Hand-over after the visit to the toy chain's buying team

They want a programmable toy robot for children from five up: a friendly humanoid that walks in steps, glides, turns on the spot, talks and dances. A child steers it with our existing 2.4 GHz handset, or stores a sequence of moves and plays it back. It should also answer hand signals and notice obstacles in front of it. A lit face shows its mood.

Numbers agreed with the customer:
- 100,000 robots a year.
- Middle price. Cost counts at every piece, but it must not look or feel cheap.
- 400 mm tall. For the shelf box, no more than 240 mm wide with the arms down and 150 mm deep.
- No more than 1.1 kg with cells, so that a small child can carry it.
- Glides at 0.15 m/s or more, and doesn't fall over when it starts, stops or steps.
- Runs on ordinary AA cells (14.5 x 50.5 mm at most), with about two hours of play from a set.

How it will be used:
- Indoors, dry, on smooth hard floors and tables.
- The arms swing as it walks. Children also pose arms, hands and fingers, and the pose must hold.
- Children will force it. 20 N at a hand or a foot, in any direction, must not break it. Nor must 100 N when a child leans on its shoulders.
- Blocked feet must not burn out anything.

Rules: toy safety standards for Europe and North America. The cells may be reached only with a tool, the fastener must stay with its cover, and a cell put in backwards must do no harm.

Parents change cells and nothing else. Our service desk would like to be able to open the robot with one common screwdriver.

# The design

**What the child and the floor ask for**

I take 820 g with cells as the working mass, so each foot carries 4 N. Three cases size the structure:
- A child leaning with 100 N puts 54 N through each leg.
- 20 N at a foot, with the leg at its stop.
- 20 N at a hand.

The robot is tall for its depth, so falling over decides how it walks.

**Walking without balancing**

A true biped stands on one foot at a time. With the feet 92 mm apart between centres and soles 71 mm wide, the inner edge of a sole lies 10.5 mm from the robot's middle. The whole weight would have to shift at least that far at every step. That takes extra motors, and any error ends in a fall.

I keep both feet on the floor instead. Each foot has its own motor and driven wheels, and the legs are passive. If the feet run in turn, the robot steps. Together they make it glide, and in opposite directions they turn it. One shared motor would be cheaper but couldn't turn it on the spot.

**Legs that keep their soles flat**

The thigh is 72 mm from hip to knee and swings 12° each way, which moves the knee 72 × sin 12° = 15 mm. A link in the back of the thigh, 73 mm between its end pins, makes a four-bar with it, so the shin leans only about 2°. A second link inside the shin, from thigh to foot, corrects that and keeps the sole within about 1° of level.

Both thighs swing on one 5 mm steel axle, 80 mm long. Under the leaning child its bending stress is 54 N × 24 mm / 12.3 mm³ = 106 MPa, under half the yield of soft steel (about 235 MPa). A moulded ABS stub of that diameter would break at about 40 MPa. A lug on each thigh runs in an arc slot of the hip frame, and the slot's ends are the leg's stops.

**A drive in each foot**

A 130-size motor at 8,000 rpm, geared 50:1 to 25 mm wheels, gives 160 rpm and 0.21 m/s. A worm would do this in one stage but lose much of the power. Four spur stages (30/10, 30/12, 30/12, 32/12) at about 95% each keep 81%, and they fit in a case 16 mm wide.

The wheels take about 65% of a foot's 4 N. With friction of 0.8 the tyres pass 2.6 × 0.8 × 12.5 mm = 0.026 N m. The motor and gears are rated at 0.03 N m at the axle. A toothed clutch on the axle slips at 0.044 to 0.05 N m: 7.3 N of spring × 4.05 mm × 1.5 to 1.7 for 45° flanks with friction of 0.2 to 0.25. So the tyres skid first on a clear floor, and the clutch gives way when a wheel is jammed. Each motor also has a 0.25 A resettable fuse.

Wheels and clutch disc are pressed on a stepped steel axle. Two rollers carry the toe. The controller ramps speed over 0.25 s, or about 0.8 m/s². I estimate that the toes lift at 1.5 m/s², which is to be tested.

**Legs and arms in step**

Each thigh turns a crank of 12.5 mm, which lifts a pushrod by 2.6 mm. The rod runs up to the opposite shoulder, where a 10 mm crank turns that into 15° of arm swing. A rocker joins the two rods, so one rises as the other falls and the legs stay in opposite phase. One spring, lying half in each rod, centres them with 2.3 N or more.

Motors in the shoulders would free the arms from the gait, but they add two drives and their leads. Rods, cranks and rocker are acetal, which slides dry.

**Arms that give way**

A rigid shoulder would pass a child's pull into the cranks. A sprung disc with four teeth therefore sits between crank and arm. It slips at 17.3 N × 5.85 mm × 1.5 = 0.15 N m, or about 1 N at the knuckles. A 50 g arm held level needs about 0.04 N m.

Side hinge, elbow and wrist each squeeze an 8 × 1.5 mm O-ring into a 1.2 mm gap. Ratchets would hold harder, but only in steps. The fingertips use smaller rings in the same way.

**Shells and moulds**

At 100,000 a year, moulds pay for nearly every shape, so I design for injection moulding. ABS serves for shells and gearcases: it is tough, looks good and takes tapping screws. Shell walls are 1.8 mm with about 1° of draft. Trunk, head and upper arms part front from back; forearms, legs and feet part left from right. Most halves then leave the mould without slides.

Gears are acetal, visor and tower lenses clear polycarbonate, tyres TPE. The face mask is die cut from film, and the battery contacts are stamped. Motors, speaker, lamps, O-rings, dowels and screws are bought. One 2.6 × 8 tapping screw closes all the shells.

**Cells, boards and leads**

With the lamps at their full 16 mA and the voice always on, the robot would draw 3.5 W, or 7 Wh in two hours. An alkaline AA gives only about 1.5 Wh at this draw of nearly 0.9 W a cell, so that would take five. I stay with four, which give 6 Wh and suit the motors with 6 V. The controller therefore pulses the seven lamps down to a mean of 8 mA each, which costs some of the face's glow, and lets the robot talk for half the time at most. The feet then take 2 × 0.15 A × 6 V = 1.8 W, the electronics 0.07 A × 6 V = 0.42 W, the lamps 7 × 0.008 A × 6 V = 0.34 W and the speaker 0.1 A × 6 V / 2 = 0.3 W, together 2.9 W.

The cells lie side by side in the back. Hooks stand 0.7 mm proud of each plus contact: a cell's pip passes between them, but the flat end of a reversed cell can't touch. The door's waisted screw stays in the door and turns in a brass insert.

The belt buckle is the power button. Behind the chest windows sit two infrared lamps and a receiver, for hand signals and obstacles. Five lamps light the face.

A motor lead runs down each leg, through an 8 × 5.4 mm window just above the hip axis, where it bends little. Nine leads plug into the main board, and only the left and right of a pair share a plug type.

**From the feet up**

1. Close the gearcases, press on the wheels and screw the drives into the soles.
2. Stack each leg on its inner halves, lay in the lead and close it. Join the legs on the hip axle.
3. Lay legs, rods, spring, rocker, arms and head into the torso's back.
4. Plug in all leads while the torso lies open, then close the chest.
5. Fit cells and door.

For service, seven screws from behind open torso and shoulders. A foot drive comes out with its sole, still on its lead.

**Check against the brief**

- Height 400 mm: met, 399.3 + 0.7 mm at the crest.
- Width and depth: met, at about 213 mm with the arms at their inner stops and 133.5 mm over the soles with the legs side by side, as they are boxed.
- Mass under 1.1 kg: met by estimate. I expect 820 g; the pieces as drawn come nearer 940 g.
- Glide of 0.15 m/s: met with fresh cells, 0.21 m/s at 6 V; with worn cells, missed below about 6 × 0.15 / 0.21 = 4.3 V, which calls for a faster motor or less reduction; to be tested.
- Not falling over: to be tested.
- Use on tables: missed, as nothing stops the robot at an edge. Before release, sensors in the soles must stop both motors there; the model that follows has none yet. From 0.21 m/s at 0.8 m/s² it takes 0.21² / (2 × 0.8) = 28 mm to stop, but the toe reaches only 22.5 mm ahead of the rollers' axle. Whether the robot still stands with its rollers past the edge, or has to stop faster, must be worked out, and so must the sensors' places at toe and heel, their leads through the legs and their sockets on the main board.
- Largest AA cells: met, with 14.8 mm for 14.5 mm, and 4.4 mm left for a spring that is solid at 3.5 mm at most.
- Two hours: not shown. 6 Wh / 2.9 W = 2.1 h, with lamps and speech limited, leaves too little for an estimated cell energy. Discharge is to be tested, and the draw cut if it falls short.
- Poses hold: to be tested, as O-ring friction varies.
- 100 N on the shoulders: the axle holds on both legs. With all 108 N on one it reaches 211 MPa, too near yield, so it must be hardened; shells and wheels are to be tested.
- 20 N at a hand: the shoulder's swing gives way. Sideways at the knuckles, the split wrist neck reaches about 27 MPa, and at the open fingers' tips 27 × 51 / 33 = 42 MPa. ABS breaks at about 40: missed. One half must carry the whole neck, to be tested.
- 20 N at a foot: one leg meets its stop. The hip has no slip clutch. The shin leans 1° for every 6° of the thigh, so a foot has a lever of 72 + 78 / 6 = 85 mm on the hip, and both legs forced the same way put 20 × 85 / 12.5 = 136 N into each rod and 272 N on the rocker's post. Sideways, 20 N at the sole bends the hip axle with up to 20 × 193 / 12.3 = 314 MPa: missed until the axle is hardened. Rods and post must be worked out, and both cases tested.
- Blocked feet: not shown. The clutch slips at 0.35 A, which a fuse of 0.25 A hold may let pass for long. The heat must be worked out, or the controller made to cut the motor; to be tested.
- Cells behind a tool, captive screw, reversed cell: met by design. The full safety standards are to be tested.
- One screwdriver: met, all screws have a cross recess.
- Handset, stored moves, hand signals and obstacles: the boards are drawn bare but for two switches, and their other parts must still be laid out; software to be tested.
- Price: not costed yet; due before release.

Three more weaknesses stay open. The soles clear the floor by only 1.2 mm, so a rug's edge stops the robot. Moves are timed, without encoders, so a stored path drifts as the cells run down. The buyer must be asked whether rugs and drift call for more clearance and encoders. On a table the drift may carry the robot over the edge and onto a child: that is the miss listed above. And both wheels of a foot are fast on one axle, so they scrub in turns; if it turns jerkily on the spot, one must run free.

design.py (build123d, millimetres) builds the pieces and their assembly, and ends with product, the parts list, where each made piece names the folder of its shop programs. Its other words: bodies: what moves as one, the first standing still; joins: how the copies of a body hold; joints: a tree, each at 0 in the pose drawn; stops: copies that meet at the end of a range; loops: pins that close a linkage; couples: gears, screws, belts and cables; followers: pushed along until they touch; rolls: how it runs on the floor; springs: their two ends; cables: drawn only; order: each copy with the way it comes from, and how far; show: about six seconds of the product at work; along: threaded on before the wire is fixed; yearly: how many are made in a year; spec: the ratings, loads, sizes and flows of such a product; drives: what moves each axis; tools: tool points with their payload. Part 1 of 4:

FILE: design.py
"""A 400 mm walking and gliding toy robot of moulded ABS.

The robot faces -y and its left is +x. Trunk and head are drawn at their height above the floor, legs likewise about the
leg's middle plane, arm links from their own joint, and small pieces about their axis. Left limbs are drawn, right ones mirrored.
"""

from functools import cache
from math import acos, atan2, copysign, cos, degrees, dist, hypot, pi, radians, sin, sqrt, tan

from build123d import *


X, Y, Z = Vector(1, 0, 0), Vector(0, 1, 0), Vector(0, 0, 1)
FRONT, BACK, OUTER, INNER = -Y, Y, X, -X  # the ways in which half shells leave their moulds
ADD, CUT = Mode.ADD, Mode.SUBTRACT

# ---------------------------------------------------------------- mouldings and screws
WALL, DRAFT, CORE_DRAFT, RELIEF = 1.8, 1.0, 0.6, 0.6  # core draft is for posts and pins; relief is the depth of sunk fields
COVE, ROOT = WALL / 2, 0.5  # the radius inside a corner between walls, and at the root of a post or rib
SHUT_OFF = 3  # the lean of free edges along which the mould's halves shut on each other
PLAY = 0.25  # between moulded faces that run on each other
SCREW_D, SCREW_L = 2.6, 8  # pan-head tapping screws
PILOT_D, PILOT_MOUTH, PILOT_DEEP, CLEAR_D, POST_D, WELL_D, WELL_WALL = 2.05, 2.15, 7, 2.9, 5.4, 5.6, 1.3
WELL_FLOOR, SPIGOT = 1.8, 1.0  # the floor under a screw's head, and how deep the post enters below it
LEAD_IN, LAND = 0.3, 2.8  # the chamfer on posts, sockets, pins and bores; how much of a bore goes without draft
LIP_W, LIP_H, LIP_PLAY = 0.85, 1.0, 0.1  # the lip along a seam, which enters a rebate in the other half


# ---------------------------------------------------------------- drawing aids
def sym(half):
    """An outline that is symmetric about its second axis, from its right half."""
    return [*half, *((-a, b) for a, b in reversed(half) if a)]


def rect(a0, a1, b0, b1):
    return [(a0, b0), (a1, b0), (a1, b1), (a0, b1)]


def across(way, point=(0, 0), level=0.0):
    """The plane square to way, level along it, with its origin on point: (y, z), (x, z) or (x, y)."""
    origin = list(point)
    origin.insert([abs(v) for v in way].index(1), 0)
    return Plane(Vector(origin) + way * level, x_dir=Y if way.X else X, z_dir=way)


def sloping(edge, z):
    """The plane of a limb's front, from two points (y, z) down its middle, with its origin at the height z."""
    (y0, z0), (y1, z1) = edge
    return Plane((0, y0 + (y1 - y0) * (z - z0) / (z1 - z0), z), x_dir=X, z_dir=(0, z1 - z0, y0 - y1))


def bounds(side=(), front=(), plan=(), bevels=(), twin="", **_):
    """The planes (outward normal, distance) round a convex body: its outlines (y, z), (x, z) and (x, y), and bevels through three points, repeated across twin."""
    planes, middle = [], [0, 0, 0]
    for outline, (i, j) in ((side, (1, 2)), (front, (0, 2)), (plan, (0, 1))):
        if outline:
            middle[i], middle[j] = (sum(p[k] for p in outline) / len(outline) for k in (0, 1))
        for p, q in zip(outline, [*outline[1:], *outline[:1]]):
            normal, point = [0, 0, 0], [0, 0, 0]
            normal[i], normal[j], point[i], point[j] = q[1] - p[1], p[0] - q[0], *p
            planes.append((Vector(normal), Vector(point), Vector(middle)))
    for corners in bevels:
        a, b, c = map(Vector, corners)
        planes.append(((b - a).cross(c - a), a, Vector(middle)))
    planes = [(n.normalized() * copysign(1, n.dot(p - m)), p) for n, p, m in planes]
    planes = [(n, n.dot(p)) for n, p in planes]
    for axis in twin:
        flip = X if axis == "x" else Y
        planes += [(n - flip * 2 * n.dot(flip), d) for n, d in planes[-len(bevels):]]
    return planes


def facets(form, way, inset=0.0, level=0.0, past=0.0):
    """A faceted body with edges of radius r, from its parting at level toward way. Faces that run along way get their draft; inset moves all faces in, and leaves a radius of half that wall at least."""
    lean, radius = radians(form.get("draft", DRAFT)), max(form.get("r", 0) - inset, inset / 2)
    radius = radius if radius > 0.55 and form.get("r") else 0
    planes = [(-way, past + radius + 1 - level)]
    for normal, reach in bounds(**form):
        rise = normal.dot(way)
        flat = normal - way * rise
        if rise < abs(sin(lean)):
            if flat.length < 0.2:
                continue
            reach = (reach - rise * level) / flat.length * cos(lean) + level * sin(lean)
            normal = flat.normalized() * cos(lean) + way * sin(lean)
        if all((normal - n).length > 1e-6 or reach - inset - radius < d - 1e-6 for n, d in planes):
            planes.append((normal, reach - inset - radius))
    body = Solid.make_box(1200, 1200, 1200, Plane((-600, -600, -600)))
    for normal, reach in planes:
        body = body.split(Plane(normal * reach, z_dir=normal), Keep.BOTTOM)
    if radius:
        body = body.offset_3d([], radius, kind=Kind.ARC)
    return body.split(across(way, level=level - past), Keep.TOP)


def turned(plane, profile, radius=0.0):
    """A body of revolution about the plane's normal, from (radius, height) points; radius rounds its outer corners."""
    face = Face(Wire.make_polygon([(r, 0, h) for r, h in profile]))
    if radius:
        face = face.fillet_2d(radius, [v for v in face.vertices() if any(dist((v.X, v.Z), p) < 1e-6 for p in profile[2:-1])])
    return plane.location * Solid.revolve(face, 360, Axis.Z)


def peg(plane, d, start, end, draft=0.0):
    """A round along the plane's normal: d across at start, and wider by its draft toward end."""
    return turned(plane, [(0, start), (d / 2, start), (d / 2 + abs(end - start) * tan(radians(draft)), end), (0, end)])


def drum(way, point, sizes, inset=0.0, past=0.0):
    """A round cap from the parting toward way. sizes: radius, where its cone begins, radius and height of its face."""
    radius, knee, face, height = sizes
    lean, ease = tan(radians(DRAFT)), inset * tan(atan2(radius - face, height - knee) / 2)
    profile = [(0, -past), (radius - inset + past * lean, -past), (radius - inset - knee * lean, knee - ease), (face - inset * 0.45, height - inset), (0, height - inset)]
    if inset and height - knee < inset:  # inside a short cone there is one corner only
        profile[2:4] = [(radius - inset - (height - inset) * lean, height - inset)]
    return turned(across(way, point), profile, inset / 2 if inset else 1)


def sketch(outline, way, level=0.0):
    """A face square to way from corners (a, b) or (a, b, radius)."""
    spots = [across(way, corner[:2], level).origin for corner in outline]
    face = Face(Wire.make_polygon(spots))
    for spot, corner in zip(spots, outline):
        if len(corner) > 2 and corner[2] > 0:
            face = face.fillet_2d(corner[2], [v for v in face.vertices() if (Vector(v) - spot).length < 1e-6])
    return face if face.normal_at().dot(way) > 0 else -face


def shrunk(outline, by):
    """A convex outline with its sides moved in, and its radii smaller."""
    turn = copysign(1, sum(p[0] * q[1] - q[0] * p[1] for p, q in zip(outline, [*outline[1:], outline[0]])))
    inward = [Vector(p[1] - q[1], q[0] - p[0]).normalized() * turn for p, q in zip(outline, [*outline[1:], outline[0]])]
    moves = [(a + b) * (by / (1 + a.dot(b))) for a, b in zip([inward[-1], *inward], inward)]
    return [(p[0] + m.X, p[1] + m.Y, *(max(r - by, 0.8) for r in p[2:])) for p, m in zip(outline, moves)]


def prism(outline, way, start, end, draft=0.0):
    """An outline drawn at start and extruded along way to end, narrowing by its draft."""
    face, run = sketch(outline, way, start), way * (end - start)
    return Solid.extrude_taper(face if end > start else -face, run, draft) if draft else Solid.extrude(face, run)


def rounded(a0, a1, b0, b1, radius):
    return [(*corner, radius) for corner in rect(a0, a1, b0, b1)]


def block(way, x, y, z, draft=DRAFT, level=0.0, past=1.0):
    """A box on the parting that narrows toward way: a notch, or the slab that gives draft to the flat faces of a lying round."""
    return facets(dict(front=rect(*x, *z), side=rect(*y, *z), draft=draft), way, level=level, past=past)


def rim_gap(way, x, y, z):
    """An opening in the rim of the half that leaves toward way. It is true to size at its floor, and its edges lean."""
    deep = max(v * (way.X + way.Y + way.Z) for v in (x if way.X else y if way.Y else z))
    return block(way, x, y, z, SHUT_OFF, deep, deep + 1)


def rib(way, x, y, z, draft=0.5):
    """A rib that stands on the wall of the half that leaves toward way, and is true to size at its top."""
    top = min(v * (way.X + way.Y + way.Z) for v in (x if way.X else y if way.Y else z))
    return facets(dict(front=rect(*x, *z), side=rect(*y, *z), draft=-draft), way, level=top)


def flipped(shape):
    return shape.mirror(Plane.YZ)


def tube(plane, d, bore, start, end, draft=0.5):
    return peg(plane, d, start, end, draft) - peg(plane, bore, start - copysign(0.1, end - start), end + copysign(0.1, end - start), -draft)


def pin(plane, d, tip, root, draft=0.0):
    """A peg with a lead-in at its tip."""
    lead = copysign(LEAD_IN, root - tip)
    return turned(plane, [(0, tip), (d / 2 - LEAD_IN, tip), (d / 2, tip + lead), (d / 2 + abs(root - tip) * tan(radians(draft)), root), (0, root)])


def seat_hole(plane, d, mouth, floor, land=LAND):
    """A bore that is true to size over a land at its floor, has draft from there on, and a lead-in at its mouth."""
    inward = copysign(1, floor - mouth)
    lead, rest = inward * LEAD_IN, abs(floor - mouth) - LEAD_IN - land
    r, knee = (d / 2 + rest * tan(radians(CORE_DRAFT)), [(d / 2, floor - inward * land)] if land else []) if rest > 0 else (d / 2, [])
    return turned(plane, [(0, mouth - lead), (r + 2 * LEAD_IN, mouth - lead), (r, mouth + lead), *knee, (d / 2, floor), (0, floor)])


def sector(plane, radii, half, start, end):
    """Part of a ring, half degrees to each side of the plane's -x, drawn at start and narrowing toward end."""
    (inner, outer), lean, wide = radii, abs(end - start) * tan(radians(0.5)), 30 * tan(radians(half))
    wedge = plane.location * prism([(0, 0), (-30, wide), (-30, -wide)], Z, start, end, 0.5)
    return turned(plane, [(inner, start), (outer, start), (outer - lean, end), (inner + lean, end)]) & wedge


def lying(way, d, x, z=0.0, draft=DRAFT):
    """Half a round that lies along x on the parting y = 0, with draft on its ends."""
    return peg(across(X, (0, z)), d, x[0] - 1, x[1] + 1) & block(way, x, (-50, 50), (z - 50, z + 50), draft, past=0)


def post(way, point, top, reach=60.0, deep=20.5, d=POST_D):
    """A screw post on the half that leaves toward way, from the level top to the wall, with its pilot hole cored deep."""
    lean = tan(radians(CORE_DRAFT))
    hole = [(0, top + deep), (PILOT_MOUTH / 2 - (deep - 0.5) * lean, top + deep), (PILOT_MOUTH / 2, top + 0.5), (PILOT_MOUTH / 2 + 0.25, top)]
    return turned(across(way, point), [*hole, (d / 2 - LEAD_IN, top), (d / 2, top + LEAD_IN), (d / 2 + (reach - top) * lean, reach), (0, reach)])


def well(way, point, seat):
    """The boss round a sunk screw head, with the socket in which the other half's post ends at the level seat."""
    bore, outer, tip = POST_D / 2 + 0.1, WELL_D / 2 + WELL_WALL, seat - SPIGOT
    return turned(across(way, point), [(0, seat), (bore, seat), (bore, tip + LEAD_IN), (bore + LEAD_IN, tip), (outer - LEAD_IN, tip), (outer, tip + LEAD_IN), (outer + (60 - seat) * tan(radians(0.5)), 60), (0, 60)])


def bores(way, screws):
    """The holes through which screws (a, b, seat) are driven from way."""
    return [peg(across(way, (a, b)), WELL_D, seat + WELL_FLOOR, 70, 0.5) for a, b, seat in screws]


def new_corners(part, way, level=0.0):
    """The edges that a builder's last step made, beyond the parting."""
    return [edge for edge in part.edges(Select.NEW) if max((edge @ t).dot(way) for t in (0, 0.5, 1)) > level + ROOT]


def hollowed(body, room, way, wells=(), posts=(), ribs=(), level=0.0, free=(), rooted=()):
    """A half shell: its body less its room, in which ribs, and the wells and posts (a, b, seat) of the screws that close it, stand on the wall.

    free: the screws whose bosses stand clear of other walls, and have a radius at the root. rooted: further ribs and bosses that have it.
    """
    closing = {screw: well(way, screw[:2], screw[2]) for screw in wells} | {screw: post(way, screw[:2], -screw[2]) for screw in posts}
    rooted = [*(closing.pop(screw) for screw in free), *rooted]
    plain = [*closing.values(), *ribs]
    beyond = [boss.split(across(way, level=level), Keep.BOTTOM) for boss in (*rooted, *plain) if min(Vector(v).dot(way) for v in boss.vertices()) < level - 0.01]
    with BuildPart() as hollow:
        add(room)
        if rooted:
            add(rooted, mode=CUT)
            fillet(new_corners(hollow, way, level), ROOT)
        if plain:
            add(plain, mode=CUT)
    with BuildPart() as shell:
        add(body)
        add(hollow, mode=CUT)
        if beyond:
            add(beyond)
        if wells:
            add([*bores(way, wells), *(peg(across(way, (a, b)), CLEAR_D, seat - 0.5, seat + WELL_FLOOR + 0.5) for a, b, seat in wells)], mode=CUT)
    return shell.part


def widened(outline, by):
    """The face inside a closed wire that is moved out all round."""
    def plain(edge):
        count = 4 + int(edge.length)
        return Edge.make_spline([edge @ (k / count) for k in range(count + 1)]) if edge.geom_type == GeomType.OFFSET else edge
    return Face(Wire([plain(edge) for edge in outline.offset_2d(by).edges()]))


def lapped(half, room, way, lip, level=0.0, without=(), inside=LIP_PLAY / 2, high=LIP_H):
    """A half shell with a lip along the inner edge of its rim, or with the rebate that takes the other half's lip and runs out inside the wall. without: where the seam is a plain butt."""
    on_parting = lambda shape: [face for face in shape.faces().filter_by(Axis((0, 0, 0), way)) if abs(face.center().dot(way) - level) < 1e-4]
    edge = max(on_parting(room.split(across(way, level=level), Keep.TOP)), key=lambda face: face.area).outer_wire()
    band = widened(edge, LIP_W) - Face(edge) if lip else widened(edge, LIP_W + LIP_PLAY) - widened(edge, -inside)
    band = Sketch(band.faces()) - without if without else band
    with BuildPart() as shell:
        add(half)
        if lip:
            add([Solid.extrude(face, -way * high) for face in (Sketch(on_parting(half)) & band).faces() if face.area > 2 * LIP_W])
        else:
            add([Solid.extrude(face, way * (high + LIP_PLAY)) for face in band.faces()], mode=CUT)
    return shell.part


def mirrored(piece):
    """The piece for the right limb."""
    with BuildPart() as other:
        add(piece)
        mirror(about=Plane.YZ, mode=Mode.REPLACE)
    return other.part


# ---------------------------------------------------------------- axes
LEG_X = 46
HIP, KNEE, ANKLE = (1, 193), (1, 121), (7, 43)  # (y, z)
SHOULDER_Z, SIDE_X, UPPER_ARM, FOREARM = 312, 78, 53.5, 65
KNUCKLE = (4.2, -33)  # the fingertips' pin (x, z), from the wrist

# ---------------------------------------------------------------- outer forms: outlines seen from the side (y, z), the front (x, z) and above (x, y)
CHEST_FACE, CHEST_SIDE, CHEST_TOP = 24, 53, 325.5
CHEST = dict(front=sym([(CHEST_SIDE, CHEST_TOP), (CHEST_SIDE, 282), (40, 234)]), side=rect(-CHEST_FACE, 32, 230, 330), r=3, twin="x",
             bevels=[((53, 22, 324), (53, 22, 282), (43, 32, 300)), ((53, 22, 282), (40, 22, 234), (43, 32, 282))])
PACK = dict(front=sym([(36, 323), (42, 312), (41, 268), (34, 234)]), side=[(0, 323), (39, 323), (52.5, 314), (49, 249), (42.5, 234), (0, 234)], r=1.5, twin="x",
            bevels=[((42, 38, 310), (34, 52.5, 314), (34, 49, 249))])
FLANK_BUMP = dict(front=sym([(49, 283), (55, 274), (55, 266), (45, 258)]), plan=sym([(44, -14), (55, -6), (55, 6), (44, 14)]), r=2)
WAIST_PAD = dict(front=sym([(44, 257.5), (49.5, 250), (47, 233)]), plan=sym([(42, -23), (50, -17), (50, 17), (42, 24)]), r=1.5)
BELT = dict(front=sym([(53.5, 240.5), (52.5, 226), (47, 220.5)]), plan=sym([(32, -44), (54, -32), (54, 30), (36, 41), (18, 43.5)]),
            side=[(-44, 242), (-43, 224), (-39, 219), (37, 219), (42.5, 225), (44, 242)], r=2.2)
BELT_DENTS = [dict(front=sym([(29.5, 244), (19, 228), (17, 226)]), side=rect(-50, -38, 220, 250), draft=15), dict(front=sym([(18, 229), (30, 217)]), side=rect(-50, -36.5, 210, 235), draft=15)]
BUCKLE_FACE = 38.4
BUCKLE_SEAT = dict(front=sym([(25, 243.5), (14.5, 227)]), side=rect(-BUCKLE_FACE, 0, 220, 250), r=1)
BUCKLE_BEAD = [(15.5, 225), (25, 237.5), (18.5, 237.5), (12.3, 229.3)]  # its right half; it runs round under the buckle
PELVIS = dict(front=sym([(32, 228), (20, 178.5)]), side=[(-37, 228), (34, 228), (30, 178.5), (-29, 178.5)], r=2.2)
CODPIECE = dict(front=sym([(8, 222), (12, 213), (11, 175), (7.5, 171)]), side=[(-41, 222), (-46.5, 214), (-35, 171.5), (0, 170), (39, 176), (42, 212), (33, 222)], r=1.5, draft=2)

YOKE_TOP = 329
HOOD = dict(front=[(80, 337.5), (38, 341.5), (22, 325), (22, 280), (80, 280)], side=[(-60, 345), (31, 345), (44, 280), (-60, 280)], r=3,
            bevels=[((64, -27, 332), (39, -39.5, 297), (62, -30.5, 301)), ((64, -27, 332), (39, -36.5, 332), (64, -20, 339)), ((66, 25, 338), (64, 29, 312), (45, 32.5, 330))])
HOOD_EDGE = dict(front=[(66.5, 345), (62.5, 302.2), (57.7, 297), (36, 294.3), (-40, 294.3), (-40, 345)], side=rect(-70, 70, 280, 350), draft=SHUT_OFF)
EDGE_LEVEL = 30  # the free edges of hoods and saddle are true to size this far from the seam
HOOD_WALL, HOOD_CEILING = (49.8, 51), [(50, 335.6), (63.5, 336.7), (63.5, 337.9), (50, 336.8)]  # they close each hood toward the trunk and the tower
SADDLE = dict(front=rect(-31, 31, 280, YOKE_TOP), side=[(-39, 335), (32.8, 335), (43.8, 280), (-39, 280)], r=1.5)
BREASTPLATE = dict(front=sym([(33.5, 334), (37.5, 294), (18, 267.5)]), side=[(-35.5, 335), (-49.5, 308.5), (-53, 267), (0, 267), (0, 335)], r=1.5, twin="x",
                   bevels=[((19.5, -49.5, 308), (16, -53, 270), (36.5, -40, 294))])
COLLAR_DENT = dict(front=sym([(40, 342), (20.5, 307.5)]), side=rect(-60, -39.5, 300, 350), r=COVE, draft=20)
NECK_VALLEY = dict(front=sym([(42, 345), (26, YOKE_TOP - 0.2)]), side=rect(-60, 20, 300, 350))
COLLAR = dict(front=sym([(25.5, 328.4), (16.5, 313.5)]), side=[(-42.5, 329), (-44, 313), (0, 313), (0, 329)], r=1.2)
TOWER_X = 54.5
TOWER = dict(front=[(45, 330), (64, 330), (64, 376), (59, 377.5), (50, 377.5), (45, 376)], side=[(-20.5, 330), (-12.5, 378), (12.5, 378), (23, 330)], r=2.2)

PANEL_FRONT = 42
PANEL = dict(front=sym([(52, 293), (52, 282), (38.5, 247), (33, 244)]), plan=sym([(26, -41.7), (41, -36.5), (53, -27), (53, -20)]), r=2.2, twin="x",
             side=[(-PANEL_FRONT, 295), (-PANEL_FRONT, 265), (-40.7, 249.5), (-32, 243.8), (-20, 243.8), (-20, 295)], bevels=[((52, -28, 282), (38.5, -30, 247), (42, -36, 279))])
PANEL_FIELD = sym([(41.5, 291), (40.5, 279), (28.5, 253)])

# the helmet's rows: height, half width, depth in front, depth behind; above the last one rises the dome
HELMET = [(330, 21, 31, 19), (334, 26, 34.3, 22), (340, 30, 35.2, 26), (348, 31, 35.2, 29), (358, 31, 35.1, 30.5), (368, 31, 35.5, 31), (378, 30.6, 36, 31)]
HELMET_TOP, HELMET_CHIN, JAW_TOP, HELMET_FULL, CREST = 399.3, 332, 340, 2.4, 0.7
EAR_BAND = dict(front=sym([(18, 383.5), (36.5, 369), (36.5, 353), (30, 347)]), plan=sym([(29, -14), (36.5, -5), (36.5, 12), (30, 29), (16, 39)]),
                side=[(-15, 346), (19, 346), (38, 360), (39, 364), (36, 380), (32, 384), (-15, 384)], r=2.5)
NAPE = dict(front=sym([(32.5, 358), (32.5, 345), (26, 338)]), plan=sym([(27, -15), (32.5, -9), (32.5, 12), (26, 27), (14, 35.2)]), side=[(-16, 337), (21, 337), (34.5, 346), (35.2, 350), (33, 359), (-16, 359)], r=2.2)
VISOR_OPENING = [(-45, 376.6), (-26, 376), (-17.5, 369.5), (-20.5, 346.8), (-29, 344.2), (-45, 342.4)]  # (y, z): it wraps round the face
VISOR_FRAME = sym([(24.5, 382), (30, 372), (28.6, 344), (15, 340.5)])
CHIN_SLOT, CHIN_FLOOR, EAR_RECESS, EAR_FLOOR = (10.5, 336.2, 339.4), 32.7, rounded(34.2, 42, 355, 367, 1.5), 4
VISOR_W, VISOR_FRONT, VISOR_BACK, VISOR_Z, VISOR_WALL = 26.2, 31.5, 12, (339.2, 381.5), 1.2

THIGH_FRONT = [(-25.5, 184), (-31.5, 131.5)]
THIGH = dict(side=[(-19, 192), *THIGH_FRONT, (-30, 125), (-15, 121), (14.5, 132), (28, 146.5), (30.5, 152), (29, 186.5)],
             front=[(-18.5, 192), (20, 192), (24.5, 140), (18, 120), (-18, 120), (-24.5, 138), (-24.5, 166)], r=1.5, twin="x",
             bevels=[((16.5, -25.5, 184), (18, -31.5, 131.5), (24.5, -21, 140)), ((15, -25.5, 183), (10, -19, 193), (21, -17, 183)), ((15, 30.5, 152), (15, 29, 186), (24, 23, 152))])
HIP_DRUM = {1: (22, 18, 15.5, 26), -1: (22, 14, 15.5, 17.5)}  # outer and inner half
HIP_HUB = (14.5, 22.5, 13, 24)
THIGH_BUMP = dict(side=rect(-4, 7, 144, 162), front=[(0, 144), (28.5, 144), (28, 155), (22, 162), (0, 162)], r=1.5)
THIGH_NOTCH = dict(front=sym([(7.5, 134.5), (12.5, 122)]), side=[(-45, 135), (-31.4, 135), (-27.2, 122), (-45, 122)], draft=15)  # over the knee; a slide forms it
KNEE_TONGUE, KNEE_CAP, ANKLE_CAP = (18.5, 13.5, 17, 15), (15, 22, 9.5, 27.5), (16, 33, 12.5, 36)

SHIN_FRONT = [(-31, 112), (-22.8, 50)]
SHIN = dict(side=[SHIN_FRONT[0], (14, 111), (36.5, 92), (32, 40), (-21.5, 40)], front=sym([(18.5, 112), (27.5, 90), (22.5, 40)]), r=2.2, twin="x",
            bevels=[((17, -27, 112), (26.5, -12, 91), (15, -21, 50)), ((0, *SHIN_FRONT[0]), (17, -28.5, 112), (0, *SHIN_FRONT[1])), ((27.5, 26, 90), (23.5, 24, 50), (17, 36.5, 92))])
CALF = dict(side=[(0, 109), (26, 109), (39.5, 94), (35, 40), (0, 40)], front=rect(-9, 9, 40, 112), r=2.2)
SHIN_EDGE = dict(side=[(-40, 55.5), (-10, 49.5), (45, 55.7), (45, 130), (-40, 130)], front=rect(-40, 40, 30, 140), draft=SHUT_OFF)  # the skirt's edge leans from the seam
KNEE_LUG = dict(side=[(8, 124), (27, 125.5), (32.5, 122), (32.5, 113), (26, 101), (8, 101)], front=rect(-14.5, 14.5, 95, 130), r=3)

TOE = dict(side=[(-61.5, 2), (-61.5, 16.5), (-36, 42.5), (-32, 42.5), (-26, 25), (-26, 2)], plan=sym([(0, -61.2), (11.9, -60.6), (17, -55.5), (17, -25)]), front=sym([(12, 43), (17, 20), (17, 2)]), r=3.5)  # toe and heel lean from the seam
FOOT = dict(side=[(-59.5, 2), (-59.5, 15.5), (-33, 38), (-8, 47), (46, 40), (58, 23), (58, 2)], plan=sym([(12.5, -60), (25, -49), (30.5, -18), (30.3, 40), (19, 58)]),
            front=sym([(19.5, 48), (31, 18), (31, 2)]), r=3, twin="x", bevels=[((13, -59.5, 15.5), (14, -33, 38), (27, -42, 17.5))])
INSTEP = dict(side=[(-44, 20), (-44, 31), (-19, 51.5), (39, 51.5), (52, 47), (56, 20)], front=sym([(14, 52), (20, 42), (20, 20)]), plan=sym([(9, -45), (20.5, -12), (20.5, 40), (12, 57)]), r=5)
HEEL = dict(side=[(9, 2), (18, 29), (48, 42.5), (51, 42), (61, 23), (61, 2)], plan=sym([(32, 0), (31.5, 43), (21, 59.7), (0, 60.8)]), front=sym([(22, 45), (32.3, 18.5), (32.3, 2)]), r=2.2)
FOOT_HOLLOW = [(-33, 18.5), (-24, 25), (-6, 29), (2, 18.5)]  # (y, z)
GROUND_GAP, DECK, HEEL_DECK, RAMP = 1.2, 11, 15, (16, 35)
SOLE = dict(plan=sym([(14, -66.5), (25, -58), (30, -49), (35, -15), (35.5, 45), (31, 59), (21, 67)]), side=rect(-80, 80, -5, DECK), r=3)
SOLE_HEEL = dict(plan=SOLE["plan"], side=[(RAMP[0] - 19, DECK - 4), (RAMP[1], HEEL_DECK), (80, HEEL_DECK), (80, -5), (RAMP[0] - 19, -5)], r=3)

SHOULDER = [(-14.5, -30, 3), (19.5, -30, 3), (19.5, 18.5, 19), (-19.5, 18.5, 19), (-19.5, -17, 5)]  # (x, z, radius) from the side hinge
SHOULDER_DEPTH, SHOULDER_BEVEL, SHOULDER_CAP = 20.5, 4.2, (12.6, 20.8, 7, 24.5)
BICEPS, BICEPS_X, BICEPS_END, BICEPS_HEEL = dict(side=rect(-15.5, 16, -55, -20), r=2.2), (-13, 13.5), -41.2, -49.6  # the heel reaches down behind the elbow's caps
TONGUE_R, TONGUE_W, HINGE_R = 13.7, 7, 18  # half the width of the elbow's tongue and of the shoulder's knuckle; the knuckle's radius
FOREARM_BODY = dict(side=sym([(22.3, -16), (20, -61)]), front=sym([(17.8, -16), (15, -61)]), r=4)
CUFF = dict(side=rect(-21.3, 21.3, -FOREARM + 0.1, -56), front=rect(-16.3, 16.3, -70, -50), r=3.5)
ELBOW_NECK = dict(side=rect(-12.5, 17.3, -22, -2), front=rect(-14.5, 14.5, -30, 0), r=1.2)  # its front and its top meet the biceps at the ends of the elbow's range
ELBOW_CAP = (14.5, 16, 11.5, 19)
HAND = {1: dict(side=rect(-15, 15, -21, 0), front=[(-5, 0), (12.5, 0), (14.5, -17), (11, -21), (-5, -21)], r=2.2),
        -1: dict(side=rect(-15, 15, -13.5, 0), front=[(5, 0), (-12, 0), (-11, -10), (-4, -13.5), (5, -13.5)], r=2.2)}  # back and palm
THUMB = dict(front=[(2, -7), (-10, -8), (-16, -18), (-15, -25), (-10.5, -31), (2, -31)], side=rect(-14.4, -6.5, -40, 0), r=1)

# ---------------------------------------------------------------- legs; screws are (a, b, level of the post's top)
HIP_SWING = 12
HIP_RANGE, KNEE_RANGE, ANKLE_RANGE = (-HIP_SWING, HIP_SWING), (-10, 10), (-1.86, 2.92)  # the links set the last two
LINK_TOP, LINK_BEND, LINK_FOOT = (23, 192), (22, 148), (27.5, 119.5)  # the knee link, from the hip frame to the shin
TIE_TOP, TIE_FOOT = (0.5, 110), (28, 41)  # the ankle link, from the thigh to the foot, keeps the sole level
LINK_W, TIE_W, PIN_D, DOWEL_L, LINK_PIN_L = 8, 5, 3, 24, 16  # pins and dowels
LINK_PIN = [(0, -LINK_PIN_L), (PIN_D / 2 - 0.3, -LINK_PIN_L), (PIN_D / 2, 0.4 - LINK_PIN_L), (PIN_D / 2, 0), (2.5, 0), (2.5, 0.7), (2.2, 1), (0, 1)]  # (radius, height)
THIGH_SCREWS = {1: [(*HIP, 3)], -1: [(-1, 140.8, -3), (9, 169, -3)]}  # driven from outside, from inside
SHIN_SCREWS = [(*KNEE, -6), (2, 81, -5)]
FOOT_SCREWS = [(-48, 16.3, -2), (46, 33, -2)]  # the one in the heel
SOLE_SCREWS = [(23, -30, DECK), (17.5, 52.5, HEEL_DECK)]  # (x, y, z), on both sides
FOOT_CHEEK, ANKLE_PEG = 20.5, 8  # the flat that runs under the ankle cap, and the cap's journal
# the plates on the fronts of thigh and shin: outline, level of the back, the gap at the top (the shin's clears a gate), and the pegs (y, z) that hold them
THIGH_PLATE = dict(outline=[(-14.8, -0.4, 1.5), (-11, -39.2, 2), (0, -39.8), (11, -39.2, 2), (14.8, -0.4, 1.5), (0, 0.4)],  # its ends lean from the seam, like its window
                   back=-1.5, gap=0.3, pegs=[(-8, -5.5), (-32, -5.5)], at=sloping(THIGH_FRONT, 183))
SHIN_PLATE = dict(outline=[(-14, 0), (-10, -31), (10, -31), (14, 0)], back=-3.4, gap=0.55, pegs=[(-7, -7.5), (-22, -7.5)], at=sloping(SHIN_FRONT, 104.5))
SHIN_PLATE_FORM = dict(plan=SHIN_PLATE["outline"], side=[(1, -4), (1, 3), (-26.5, 3), (-33, -1.5), (-33, -4)], r=0.8, twin="x",
                       bevels=[((0, 0, 0.1), (14, 0, -1.9), (0, -28, 1.9)), ((12.5, -12, -1.3), (10, -31, -1.3), (7.5, -27, 1))])
HIP_AXLE_D, HIP_AXLE_L, SLEEVE_D, SLEEVE_RIBS = 5, 80, 8.6, (55, 180, -55)  # both thighs swing on one steel axle, in ribbed sleeves
STOP_R, STOP_HALF, STOP_KEY = (7, 12.5), 25, 1.2  # the thigh's lug: radii, half its angle, depth in the crank. The ends of its slot in the frame stop the hip
STOP_SCREW = (HIP[0] - sum(STOP_R) / 2, HIP[1])
WIRE_HOLE, WIRE_WINDOW = (2.5, 202), (8, 5.4)  # in frame and thigh; it passes a JST PH plug
FRAME_Y, FRAME_Z, FRAME_LEAN = (-23.8, 24.8), (183, 216), tan(radians(SHUT_OFF))  # the frame fills a window in the pelvis, whose long edges lean from the seam
FRAME_OUTLINE = [*((y, FRAME_Z[0] + abs(y) * FRAME_LEAN) for y in (FRAME_Y[0], 0, FRAME_Y[1])), (FRAME_Y[1], 213), *((y, FRAME_Z[1] - abs(y) * FRAME_LEAN) for y in (22, 0, -21)), (FRAME_Y[0], 213)]
FRAME = dict(side=FRAME_OUTLINE, front=[(0, 178.5), (19.7, 178.5), (31.7, 228), (0, 228)], draft=0.5)
FRAME_RIM, FRAME_SCREWS, LUG_D, LUG_ROOT = 17, [(20.5, 208.7, -6.5), (-19.3, 208.7, -6.5)], 9.4, 7.6  # the link's lug runs in to this x, where the torso cradles it

# ---------------------------------------------------------------- foot drive, 50:1 in four spur stages
MODULE, SHIFT, BACKLASH = 0.5, 0.3, 0.12
PINION_TEETH, WHEEL_TEETH, STEP_TEETH, OUTPUT_TEETH = 10, 30, 12, 32
WHEEL_D, WHEEL_X, HUB_D, ROLLER_D, ROLLER_X, ROLLER_PLAY, IDLER_Y = 25, (19, 25), 20, 11, (9.3, 16.3), 0.65, -44  # the play clears a roller's gate
AXLE, AXLE_D, WHEEL_SEAT, GEAR_SEAT, SHAFT_D, IDLER_L = (34, WHEEL_D / 2), 3, 2.5, 3.5, 2, 30
GEAR_SHAFTS = [(AXLE[0] - MODULE * (OUTPUT_TEETH + STEP_TEETH + k * (WHEEL_TEETH + STEP_TEETH)) / 2, AXLE[1]) for k in (2, 1, 0)]
MOTOR_RISE = 2.8
MOTOR_AT = (GEAR_SHAFTS[0][0] - sqrt((MODULE * (PINION_TEETH + WHEEL_TEETH) / 2) ** 2 - MOTOR_RISE ** 2), AXLE[1] + MOTOR_RISE)
GEAR_X, GEAR_STEP, GEAR_FACE, GEAR_L, PINION_L = 4.4, 2.7, 2.4, 5.4, 8.8  # the first wheel's place, and the step to each next one
OUTPUT_X, CLUTCH_T, CLUTCH_HIGH, FLANGE_X, SPRING_RECESS = GEAR_X + 3 * GEAR_STEP, 1.9, 0.5, (3.6, 4.8), 0.8
AXLE_STEPS = [(WHEEL_SEAT, -WHEEL_X[0]), (AXLE_D, FLANGE_X[0]), (5.4, FLANGE_X[1]), (4, FLANGE_X[1] + 1), (GEAR_SEAT, OUTPUT_X + GEAR_FACE), (AXLE_D, WHEEL_X[0]), (WHEEL_SEAT, WHEEL_X[1])]  # each diameter, and where it ends
CASE_X, CASE_SPLIT, CASE_WALL, CASE_FLOOR, CASE_TOP = (2.1, 18.3), 10, 1.3, 2.5, 29.8
SHAFT_X, SHAFT_L = 2.9, 14  # the gears' shafts stand in blind holes
CASE = dict(side=[(-22.5, 9), (-16, CASE_FLOOR), (40, CASE_FLOOR), (44.5, 7), (44.5, 19), (34, CASE_TOP), (2, CASE_TOP), (-14, 27.5), (-22.5, 21)], front=rect(*CASE_X, 0, 40), r=1.5)
CASE_SCREWS = [(6.5, 24.6, -CASE_SPLIT + 1), (28.8, 24.6, -CASE_SPLIT + 1)]
CASE_EARS = [(-27.5, DECK), (50.7, HEEL_DECK)]  # (y, z)
MOTOR_L, MOTOR_D, MOTOR_FLATS, MOTOR_BOSS, CRADLE_L = 25, 20, 15, 10, 12  # a 130 motor: the gearcase's cradle takes its can, a saddle in the sole its rear boss
FUSE_LEGS = (-3.7, -8.8)  # one on a tag of the motor, one for the red lead
DRIVE_WELL = [(-27, -23.5, 3), (26, -23.5, 3), (26, 47.2, 1.5), (-27, 47.2, 1.5)]  # its rear corners clear the tyres
IDLER_SCREW, WASHER_D, WASHER_T = (0, IDLER_Y + 4), 9, 0.8

# ---------------------------------------------------------------- gait: two crossed pushrods and their rocker
HIP_CRANK, ARM_CRANK, HIP_PIN, ARM_PIN, PIN_L, CRANK_FACE, CRANK_T = 12.5, 10, 6, 4, 4, 14, 3
STROKE = HIP_CRANK * sin(radians(HIP_SWING))
ROD_Y, ROD_T, FORK, HIP_FORK, ARM_FORK = 12, 2.5, 8, (8.5, 6.7), (7, 4.3)  # each fork's length and half height
GUIDES, GUIDE_D, GUIDE_WEB = (228, 300), (7.7, 5.5), 13  # the lower post carries the rocker; its web reaches this far up, through the rods
ROCKER_PEG, PEG_D, PEG_CORE, ROCKER_T, ROCKER_Y = 18, 7, 3, 3, ROD_Y - ROD_T - 0.3
TROUGH_D, TROUGH_Z = 5.3, (256, 274)  # the centring spring lies half in each rod, and is squeezed whichever way they slide
GUIDE_TOPS = (ROCKER_Y - ROCKER_T - 0.15, ROD_Y - ROD_T - 0.25)
ARM_CRANK_X, ARM_FLANGE, ARM_JOURNAL, SPINDLE_D, SPINDLE_FLATS, SPINDLE_END, DETENT_T, DETENT_HIGH = 43, (45.3, 47.8), 16, 6.4, 4.8, 31, 2.5, 0.85
FORK_RIB_X, FORK_RIB_T, FORK_RIB_L = ARM_CRANK_X - 1, 1.1, 16  # a rib behind each arm's fork keeps it on the crank's pin

# ---------------------------------------------------------------- trunk
TORSO_SCREWS = [(0, 180.5, -15), *((x * side, z, seat) for side in (1, -1) for x, z, seat in ((40, 230, -17), (45.5, 288, -3)))]  # those in pelvis and chest
YOKE_SCREWS, HELMET_SCREWS = [(45 * side, 331.5, -11) for side in (1, -1)], [(15.5 * side, 389.3, -5) for side in (1, -1)]
YOKE_POSTS, PANEL_POSTS = [(27, 302), (-27, 302)], [(32, 286), (-32, 286), (0, 249.5)]  # screwed from inside the torso
NECK = dict(plan=rect(-17.5, 17.5, -17.5, 17.5), side=rect(-30, 30, 290, 370), r=13, draft=SHUT_OFF)
NECK_FLANGE, NECK_COLLAR = (321.2, CHEST_TOP - WALL - 0.2, 2.5), (YOKE_TOP + 0.05, 333, 1.4)  # from, to, proud of the neck
BAY_W, BAY_Z, BAY_FLOOR, BAY_MOUTH = 60.6, (250, 306.6), 32.3, 47  # the battery bay and its door
BAY = dict(front=rect(-BAY_W / 2, BAY_W / 2, *BAY_Z), side=rect(BAY_FLOOR, 70, 240, 320), draft=0.5)
CELL_D, CELL_L, CELL_PITCH = 14.3, 50.3, 14.8  # AA, IEC R6
CELL_X = [k * CELL_PITCH for k in (1.5, 0.5, -0.5, -1.5)]  # the first stands with its plus end up, and they alternate
DOOR_W, DOOR_L, DOOR_SCREW, DOOR_POST, DOOR_FLOOR = 64.4, 64, (0, 310), 48, 1.7
TAB_W, TAB_LEDGE = 4.2, 47.45  # the door's tab, and the level of the ledge that it hooks under
CAPTIVE = dict(d=2.5, long=9, thread=3.5, waist=1.8)  # its thread is wound through the door, which then holds it by the waist
INSERT_D, INSERT_L, INSERT_Y = 3.5, 4, 44.3
DOOR_AT = Plane((0, 49, 249), x_dir=-X, z_dir=(0, 65, -3.5))
CONTACT_T, CONTACT_H, CONTACT_W, CONTACT_PLAY, BRIDGE_H = 0.3, 12.2, 9, 0.13, 3.4  # a pad for each cell; the bridge joins two above the bay's hooks
BARB = [(0, 0.8), (0.3, 2.2), (0, 2.6)]  # out from a pad's edge, and up from the bay's floor: lead-in, tip and back
DIMPLE_D, DIMPLE_H, HOOK_H, HOOK_GAP, HOOK_PROUD = 2.2, 0.8, 8.5, 7, 0.7  # the hooks stand proud of the dimple: a cell's pip passes between them, its flat end can't touch
CELL_SPRING_L = BAY_Z[1] - BAY_Z[0] - 2 * (CONTACT_PLAY + CONTACT_T) - DIMPLE_H - CELL_L
CONTACT_HOLES = {False: (CONTACT_H - BRIDGE_H / 2, 1.5), True: (-2.6, 1.5)}  # place and diameter, without and with a tag
BOARD_T, TACT, LATCHING = 1.6, (6, 3.5, 5), (7, 7.2, 14.5)  # each switch's width, height, and height over its plunger
MAIN_BOARD, MAIN_AT, MAIN_HOLES = rounded(-33, 33, -19.5, 19.5, 2), Plane.XZ.offset(-25.3).shift_origin((0, 25.3, 275.5)), [(-29.5, 0), (29.5, 0)]  # boards, plugs and speaker
# The main board's sockets: series, ways and place. Only the two motors and the two towers share a plug, and each pair has one pin-out, so no lead fits where it does harm.
PLUGS = {"battery": ("XH", 2, (28.2, -8)), "switch": ("ZH", 3, (28.5, -15.3)), "left motor": ("PH", 2, (12, -15.3)), "right motor": ("PH", 2, (-12, -15.3)), "sensor": ("PH", 6, (-24, -15.3)),
         "speaker": ("PicoBlade", 2, (-28, -8)), "face": ("ZH", 6, (-16.5, 15.8)), "left tower": ("ZH", 2, (-28, 8.5)), "right tower": ("ZH", 2, (-28, 15.8))}
PLUG_PITCH = {"XH": 2.5, "PH": 2, "ZH": 1.5, "PicoBlade": 1.25}  # JST's three series, and Molex's
PLUG_STOPS = (0, 8, 11)  # above the board: a lead runs straight through its mated plug, and on beyond it
SENSOR_PADS, SWITCH_PADS, FACE_PADS, PAD_PITCH = (0, 7.3), (9.5, 0), (8, -13), 2  # where the leads are soldered to the small boards
SENSOR_Z, SENSOR_PITCH, CHEST_BUTTON = 260.4, 10, (-35, 273.5)
SENSOR_BOARD = [(-31, -6.5, 1), (25, -6.5, 1), (25, 10, 1), (-24, 10, 1), (-28, 18.5, 1), (-40.5, 18.5, 1), (-40.5, 8, 1)]
SENSOR_AT, SENSOR_HOLES = Plane.XZ.offset(29.4).shift_origin((0, -29.4, SENSOR_Z)), [(-20.5, 0), (20.5, 0)]
BUCKLE_W, BUCKLE_H, BUCKLE_Z, BUCKLE_TRAVEL, BUTTON_D, BUTTON_SEAT, BUTTON_TRAVEL, BUTTON_PLAY = 21.5, 10, 235.3, 2, 11, 33.6, 0.3, 0.3
SWITCH_BOARD, SWITCH_AT, SWITCH_HOLES = rounded(-21, 21, -5.5, 5.5, 1), Plane.XZ.offset(20.2).shift_origin((0, -20.2, BUCKLE_Z)), [(-17, 0), (17, 0)]
SPEAKER_D, SPEAKER_Z, SPEAKER_FACE, SPEAKER_T, SPEAKER_POSTS = 28, 291, 47, 5.5, 19
VENTS, VENT_PITCH, VENT_H = 5, 3.2, 1.6
LENS_W, LENS_Z, LENS_PROUD, LENS_RIBS, LENS_ARCH = 13.8, (340.6, 374), 4, 20, 4
LENS_TAB_W, LENS_TAB_T, LENS_TABS, LENS_BEVEL = 6, 1, (-18.2, 18.5), 0.5  # the tabs behind the window's ends; the upper one's bevel clears the tower's cove
LENS_AT = Plane((0, -20.5, 330), x_dir=X, z_dir=(0, -48, 8)).shift_origin((0, -20.5 + (sum(LENS_Z) / 2 - 330) / 6, sum(LENS_Z) / 2))
FACE_Z, FACE_POSTS, MASK_T, BAFFLE_DEEP = 360, (336, 384.5), 0.3, 8.7  # what lies behind the visor's mask
FACE_EARS, EAR_HOLE = [(0, z - FACE_Z) for z in FACE_POSTS], 3
FACE_BOARD, FACE_HOLES = rounded(-25, 25, -16.5, 16.5, 2), [(-21.2, 0), (21.2, 0)]
FACE_AT = Plane.XZ.offset(VISOR_BACK - MASK_T - BAFFLE_DEEP - BOARD_T).shift_origin((0, MASK_T + BAFFLE_DEEP + BOARD_T - VISOR_BACK, FACE_Z))
FACE_CELLS = [rounded(*cell, COVE) for cell in ((-15.5, 15.5, 8, 15), (-15.5, -0.7, -2, 6.6), (0.7, 15.5, -2, 6.6), (-15.5, -0.7, -15, -3.4), (0.7, 15.5, -15, -3.4))]  # brow, eyes, cheeks
FACE_WINDOWS = [sym([(0, 8.5), (9, 11.5), (10, 14.5), (0, 14.5)]), *([(x * side, z) for x, z in window] for side in (1, -1)
                for window in ([(2.5, -0.5), (13, 2.5), (14, 6), (3.5, 3.5)], [(3, -13.5), (8.5, -12), (10.5, -5), (3, -6.5)]))]  # where the mask lets their light out

# ---------------------------------------------------------------- arms: each hinge squeezes an O-ring, which holds it by friction
RING_BORE, RING_CORD, RING_GAP, FINGER_CORD, FINGER_GAP = 8, 1.5, 1.2, 1, 0.8
SWING_RANGE, SIDE_RANGE, ELBOW_RANGE, WRIST_RANGE, FINGER_RANGE = (-115, 115), (6, 105), (-22, 90), (-90, 90), (20, 80)  # from hanging straight
POSE = {1: dict(side=18, elbow=54, fingers=60), -1: dict(side=20, elbow=38, fingers=70)}  # left and right
KNUCKLE_NECK = 6.8  # half its height
UPPER_ARM_SCREWS, KNUCKLE_SCREWS = [(0, 0, -3), (0, -33, 1)], [(-9.3, 4.6, 1.8)]
FOREARM_SCREWS, HAND_SCREWS = [(0, 0, 0), (2, -52, 1)], [(0, -5.6, 1)]
WRIST_FLANGE, WRIST_FIN = (WALL + 0.1 + RING_GAP, 2.2, 13), 1.5  # from, thickness, diameter; half the width of its fin
FINGERS, FINGER_PITCH, FINGER_T, FINGER_R, FINGER_L, FINGER_EAR = 4, 7.1, 4.2, 3.3, 19, 11
FINGER_PIN_L, FINGER_PIN_GRIP, FINGER_PIN_LEAD = 28, 4, 0.2  # it is knurled this far to each side of its middle

FINGER_ROOTS = dict(front=[(0, -17), (12, -17), (KNUCKLE[0] + FINGER_R + 0.1, KNUCKLE[1] + FINGER_R + 0.3), (0, KNUCKLE[1] + FINGER_R + 0.3)], side=rect(-14.4, 14.4, -50, 0), r=0.8)


# ---------------------------------------------------------------- the skin: each link's outer body, or with inset its room, for the half that leaves toward way
def lumps(forms, way, inset=0.0, level=0.0):
    return [facets(form, way, inset, level, past=2 if inset > 0 else 0) for form in forms]


def blended(forms, way, inset=0.0):
    """Lumps, each joined to those before it. On the outside, the crease between them has a radius."""
    first, *others = lumps(forms, way, inset)
    with BuildPart() as body:
        add(first)
        for lump in others:
            add(lump)
            if not inset:
                fillet(new_corners(body, way), COVE)
    return body.solid()


def dent(form, way, level, inset=0.0):
    """A recess in the face toward way, true to its outline at level."""
    return facets(form, -way, -inset, -level, past=12)


def door_seat():
    """The step in the back pack that takes the battery door."""
    w = DOOR_W / 2 + 0.15
    return prism(rect(-w, w, BAY_Z[0], 330), BACK, 40, 60).split(DOOR_AT.offset(-WALL), Keep.TOP)


def bay(inset=0.0):
    """The battery bay, with round corners. Its floor meets its two ends square, where the contacts stand."""
    with BuildPart() as pocket:
        add(dent(BAY, BACK, BAY_MOUTH, inset))
        fillet([edge for edge in pocket.edges() if abs((edge % 0).X) < 0.5 and edge.center().Y < BAY_MOUTH], COVE + inset)
    return pocket.solid()


@cache
def torso_body(side, inset=0.0):
    way, seat = Y * side, [DOOR_AT.from_local_coords((*spot, -WALL)) for spot in ((0, 0), (1, 0), (0, 1))]
    pack = dict(PACK, bevels=[*PACK["bevels"], seat]) if inset else PACK  # its room ends under the door's seat
    with BuildPart() as body:
        add(blended([CHEST, BELT, WAIST_PAD, FLANK_BUMP, *([pack] if side > 0 else []), PELVIS], way, inset))
        if side < 0:
            for form in BELT_DENTS:
                add(dent(form, way, 44, inset), mode=CUT)
            add(lumps([BUCKLE_SEAT], way, inset))
        add(blended([PELVIS, CODPIECE], way, inset))
        if side < 0 and not inset:
            add(prism(sym(BUCKLE_BEAD), FRONT, BUCKLE_FACE - 2.4, BUCKLE_FACE + 1.6, 15))
        if side > 0:
            add(bay(inset), mode=CUT)
            if inset:
                fillet(new_corners(body, way), COVE)
            else:
                add(door_seat(), mode=CUT)
            add(peg(across(way, DOOR_SCREW), 9 + 2 * inset, DOOR_POST - inset, 60, DRAFT), mode=CUT)
    return body.solid()


@cache
def yoke_body(side, inset=0.0):
    way = Y * side
    hood, saddle, tower = lumps([HOOD, SADDLE, TOWER], way, inset)
    if not inset:
        edge = facets(HOOD_EDGE, way, level=EDGE_LEVEL, past=EDGE_LEVEL + 1)
        hood, saddle = hood & edge, saddle & edge
    with BuildPart() as body:
        add([saddle, hood, flipped(hood)])
        add([tower, flipped(tower)])
        if not inset:
            fillet(new_corners(body, way), COVE)
        if side < 0:
            add(lumps([BREASTPLATE], way, inset))
            add([dent(COLLAR_DENT, way, 49, inset), facets(dict(NECK_VALLEY, draft=-DRAFT, r=0 if inset else COVE), way, -inset, past=3)], mode=CUT)
            add(lumps([COLLAR], way, inset))
    return body.solid()


@cache
def panel_body(inset=0.0):
    return facets(PANEL, FRONT, inset, CHEST_FACE, past=2 if inset > 0 else 0)


@cache
def dome(side, inset=0.0):
    """The helmet's smooth body, lofted through half ovals."""
    brow, rise = HELMET[-1], HELMET_TOP - inset - HELMET[-1][0]
    rows = [(z, w - inset, (front if side < 0 else back) - inset) for z, w, front, back in HELMET]
    for share in (0.975, 0.9, 0.79, 0.65, 0.5, 0.35, 0.2, 0.08):
        rows.append((brow[0] + rise * (1 - share ** HELMET_FULL) ** (1 / HELMET_FULL), *(size * share for size in rows[len(HELMET) - 1][1:])))
    sections, root = [], -1.0 if inset > 0 else 0.0
    for z, w, depth in rows:
        ovals = [(cos(pi * k / 12), sin(pi * k / 12)) for k in range(13)]
        sizes = [(abs(c) ** HELMET_FULL + abs(s) ** HELMET_FULL) ** (-1 / HELMET_FULL) for c, s in ovals]
        points = [Vector(w * c * r, side * (root + (depth - root) * s * r), z) for (c, s), r in zip(ovals, sizes)]
        ends = [Vector(-0.04 * w, side * depth * way, 0) * (pi / 12) for way in (1, -1)]
        sections.append(Wire([Edge.make_spline(points, ends, parameters=list(range(13)), scale=False), Edge.make_line(points[-1], points[0])]))
    return Solid.make_loft(sections)


def visor_body(inset=0.0, z=(HELMET_CHIN - 5, 390)):
    """The upright oval that the visor is part of."""
    oval = Edge.make_ellipse(VISOR_W - inset, VISOR_FRONT - VISOR_BACK - inset, Plane((0, -VISOR_BACK, z[0])).rotated((0, 0, 180)))
    return Solid.extrude(Face(Wire([oval])), Z * (z[1] - z[0]))


@cache
def helmet_body(side, inset=0.0):
    way = Y * side
    with BuildPart() as body:
        add(dome(side, inset) & block(way, (-50, 50), (-50, 50), (HELMET_CHIN + inset, 410), past=3))
        if not inset:
            add(dome(side, -CREST) & block(way, (-19, 19), (-50, 50), (391, 410), draft=2))
        if side < 0 and not inset:  # the raised frame round the visor
            add(dome(side, -CREST) & prism(VISOR_FRAME, FRONT, 5, 45, 2))
        add(lumps([EAR_BAND, NAPE], way, inset))
        add(facets(NECK, way, inset, past=2 if inset else 0) & block(way, (-50, 50), (-50, 50), (NECK_FLANGE[0] - 2 * inset, 340), 0.5, past=3))
        if not inset:
            for low, high, proud in (NECK_FLANGE, NECK_COLLAR):
                add(facets(NECK, way, -proud) & block(way, (-50, 50), (-50, 50), (low, high), 0.5))
        if side < 0:
            add(prism(shrunk(VISOR_OPENING, -inset), X, -40, 40) - visor_body(), mode=CUT)
            ear = prism(shrunk(EAR_RECESS, -inset), FRONT, EAR_FLOOR - inset, 16, -2)
            half, low, high = CHIN_SLOT  # its backing runs up to the visor's frame
            chin = prism(rounded(-half - inset, half + inset, low - inset, high + 2 * inset, 0.8), FRONT, CHIN_FLOOR - inset, 40, -2)
            add([ear, flipped(ear), chin - visor_body()], mode=CUT)
    return body.solid()


def thigh_notch():
    return dent(THIGH_NOTCH, FRONT, 31.5)


@cache
def thigh_body(side, inset=0.0):
    way, past = X * side, 2 if inset else 0
    with BuildPart() as body:
        add(blended([THIGH, THIGH_BUMP] if side > 0 else [THIGH], way, inset))
        add(peg(across(way, KNEE), 2 * (KNEE_CAP[0] + 0.5 + inset), KNEE_TONGUE[3] - inset, 40, DRAFT), mode=CUT)
        add(facets(dict(THIGH_NOTCH, front=rect(-40, 40, 115, 140), draft=-DRAFT), way, -inset, past=4) if inset else thigh_notch(), mode=CUT)  # the wall is thick right across, behind the notch
        if inset:
            fillet(new_corners(body, way), COVE)
        add(drum(way, HIP, HIP_DRUM[side], inset, past))
        if side > 0 and not inset:
            fillet(new_corners(body, way), COVE)
        add(drum(way, KNEE, KNEE_TONGUE, inset, past))
        if side < 0:
            add(drum(way, HIP, HIP_HUB, inset, past))
    return body.solid()


@cache
def shin_body(side, inset=0.0):
    way, past = X * side, 2 if inset else 0
    with BuildPart() as body:
        add(lumps([SHIN, CALF, KNEE_LUG], way, inset))
        if not inset:
            add(facets(SHIN_EDGE, way, past=1), mode=Mode.INTERSECT)
        add([drum(way, KNEE, KNEE_CAP, inset, past), drum(way, ANKLE, ANKLE_CAP, inset, past)])
    return body.solid()


def under_deck(way):
    """All that lies under the sole's deck, for trimming the foot's halves: they stand on their outer walls."""
    steps = [(-80, DECK), (RAMP[0], DECK), (RAMP[1], HEEL_DECK), (80, HEEL_DECK), (80, -10), (-80, -10)]
    return [prism(steps, way, 29, -1, -0.5), prism(steps, way, 29, 40, 0.5)]


@cache
def foot_body(side, inset=0.0):
    way = X * side
    with BuildPart() as body:
        add(lumps([FOOT, TOE, INSTEP, HEEL], way, inset))
        add(peg(across(way, ANKLE), 2 * (ANKLE_CAP[0] + 0.4 + inset), FOOT_CHEEK - inset, 40, DRAFT), mode=CUT)
        add(drum(way, ANKLE, (9.5, FOOT_CHEEK - 1.5, 8, FOOT_CHEEK), inset, 2 if inset else 0))
        if not inset:
            add(under_deck(way), mode=CUT)
    return body.solid()


@cache
def sole_body(inset=0.0):
    with BuildPart() as body:
        add(lumps([SOLE, SOLE_HEEL], Z, inset, GROUND_GAP))
        add(prism(shrunk(DRIVE_WELL, -inset), Z, CASE_FLOOR - 2 * inset, 20, -DRAFT), mode=CUT)
        if inset:
            fillet(new_corners(body, Z, GROUND_GAP), ROOT)  # the heads of the heel's screws lie close by
        else:
            fillet(body.edges().filter_by_position(Axis.Z, CASE_FLOOR - 0.01, CASE_FLOOR + 0.01), COVE)
    return body.solid()


def tongue_slab(way, inset=0.0, past=0.0):
    """What lies between the two faces of the elbow's tongue."""
    return block(way, (inset - TONGUE_W, TONGUE_W - inset), (-30, 30), (-80, 0), draft=CORE_DRAFT, past=past)


@cache
def upper_arm_body(side, inset=0.0):
    way, past = Y * side, 2 if inset else 0
    crown, lean = SHOULDER_DEPTH - inset, tan(radians(DRAFT))
    edge = crown - SHOULDER_BEVEL + 0.6 * inset
    steps = [(-past, inset - past * lean), (edge, inset + edge * lean), (crown, inset + edge * lean + crown - edge)]
    outline = [(-TONGUE_R + inset, -30), (TONGUE_R - inset, -30), *((y * (TONGUE_R - inset), -UPPER_ARM - TONGUE_R + inset, TONGUE_R - inset - 0.01) for y in (1, -1))]
    with BuildPart() as tongue:
        add(prism(outline, X, -20, 20) & tongue_slab(way, inset, past))
        if inset:
            fillet([edge for edge in tongue.edges() if abs((edge % 0.5).X) < 0.5 and edge.center().dot(way) > 0.1 and edge.center().Z < -31], COVE)
    with BuildPart() as body:
        loft([sketch(shrunk(SHOULDER, by), way, level) for level, by in steps], ruled=True)
        if inset:
            fillet([rim for level in (edge, crown) for rim in body.edges().filter_by_position(Axis((0, 0, 0), way), level - 0.01, level + 0.01)], COVE)
        add(drum(way, (0, 0), SHOULDER_CAP, inset, past))
        add(lumps([dict(BICEPS, front=rect(*BICEPS_X, BICEPS_END + inset, -22))], way, inset))
        if side > 0:
            add(lumps([dict(BICEPS, front=rect(*BICEPS_X, BICEPS_HEEL + inset, -30), side=rect(-16, 15.95, -55, -20), r=1)], way, inset))
        add(tongue)
    return body.solid()


@cache
def forearm_body(side, inset=0.0):
    way = X * side
    with BuildPart() as body:
        add(lumps([FOREARM_BODY, CUFF, ELBOW_NECK], way, inset))
        add(drum(way, (0, 0), ELBOW_CAP, inset, 2 if inset else 0))
    return body.solid()


# ---------------------------------------------------------------- legs
def socket(way, point, width):
    """The boss that holds one end of a dowel, on which a link of this width swings. The dowel is pressed to the floor of the inner half's, and slips into the outer half's."""
    start, mouth = width / 2 + PLAY, PIN_D / 2 + 0.08
    bore, floor = (PIN_D / 2 - 0.02, DOWEL_L / 2) if way == INNER else (PIN_D / 2 + 0.02, DOWEL_L / 2 + 0.3)
    return turned(across(way, point), [(mouth + 0.5, start), (3.4, start), (3.9, 40), (0.9, 40), (1, floor), (bore, floor), (bore, floor - LAND), (mouth, start + 0.5)])


def cap_slot(way, point, width, face):
    """The slot across the face of a round cap."""
    return prism(rect(point[0] - 30, point[0] + 30, point[1] - width / 2, point[1] + width / 2), way, face - 0.8, face + 2, -25)


def slot_backing(way, point, width, face):
    """Keeps the wall's thickness under that slot."""
    return prism(rect(point[0] - 30, point[0] + 30, point[1] - width / 2 - 1, point[1] + width / 2 + 1), way, face - 0.7 - WALL, face, -25)


def link_notch(way):
    return prism([(17.4, 182.1), (36, 180.5), (36, 203.4), (17.4, 202)], way, -3, 40, -SHUT_OFF)


def thigh_recesses(side):
    """What the mould's cavity forms in a thigh half."""
    if side > 0:
        return [*bores(OUTER, THIGH_SCREWS[1]), cap_slot(OUTER, HIP, 4.5, HIP_DRUM[1][3])]
    (y, z), half, face = HIP, HIP_AXLE_D / 2 + 0.05, HIP_HUB[3]
    bore = seat_hole(across(INNER, HIP), 2 * half + 0.02, face, LEG_X - HIP_AXLE_L / 2 - 0.3, land=0)
    flats = prism(rect(y - half, y + half, z - half, z + half), INNER, 0, face - 0.6) + peg(across(INNER, HIP), 2 * half, face - 1, face + 1, 30)  # four narrow flats in the drafted bore carry the axle
    return [*bores(INNER, THIGH_SCREWS[-1]), bore & flats, link_notch(INNER)]


def wire_window(way, start, end):
    (y, z), (wide, high) = WIRE_HOLE, WIRE_WINDOW
    return prism(rounded(y - wide / 2, y + wide / 2, z - high / 2, z + high / 2, 1.2), way, start, end, 0.5)
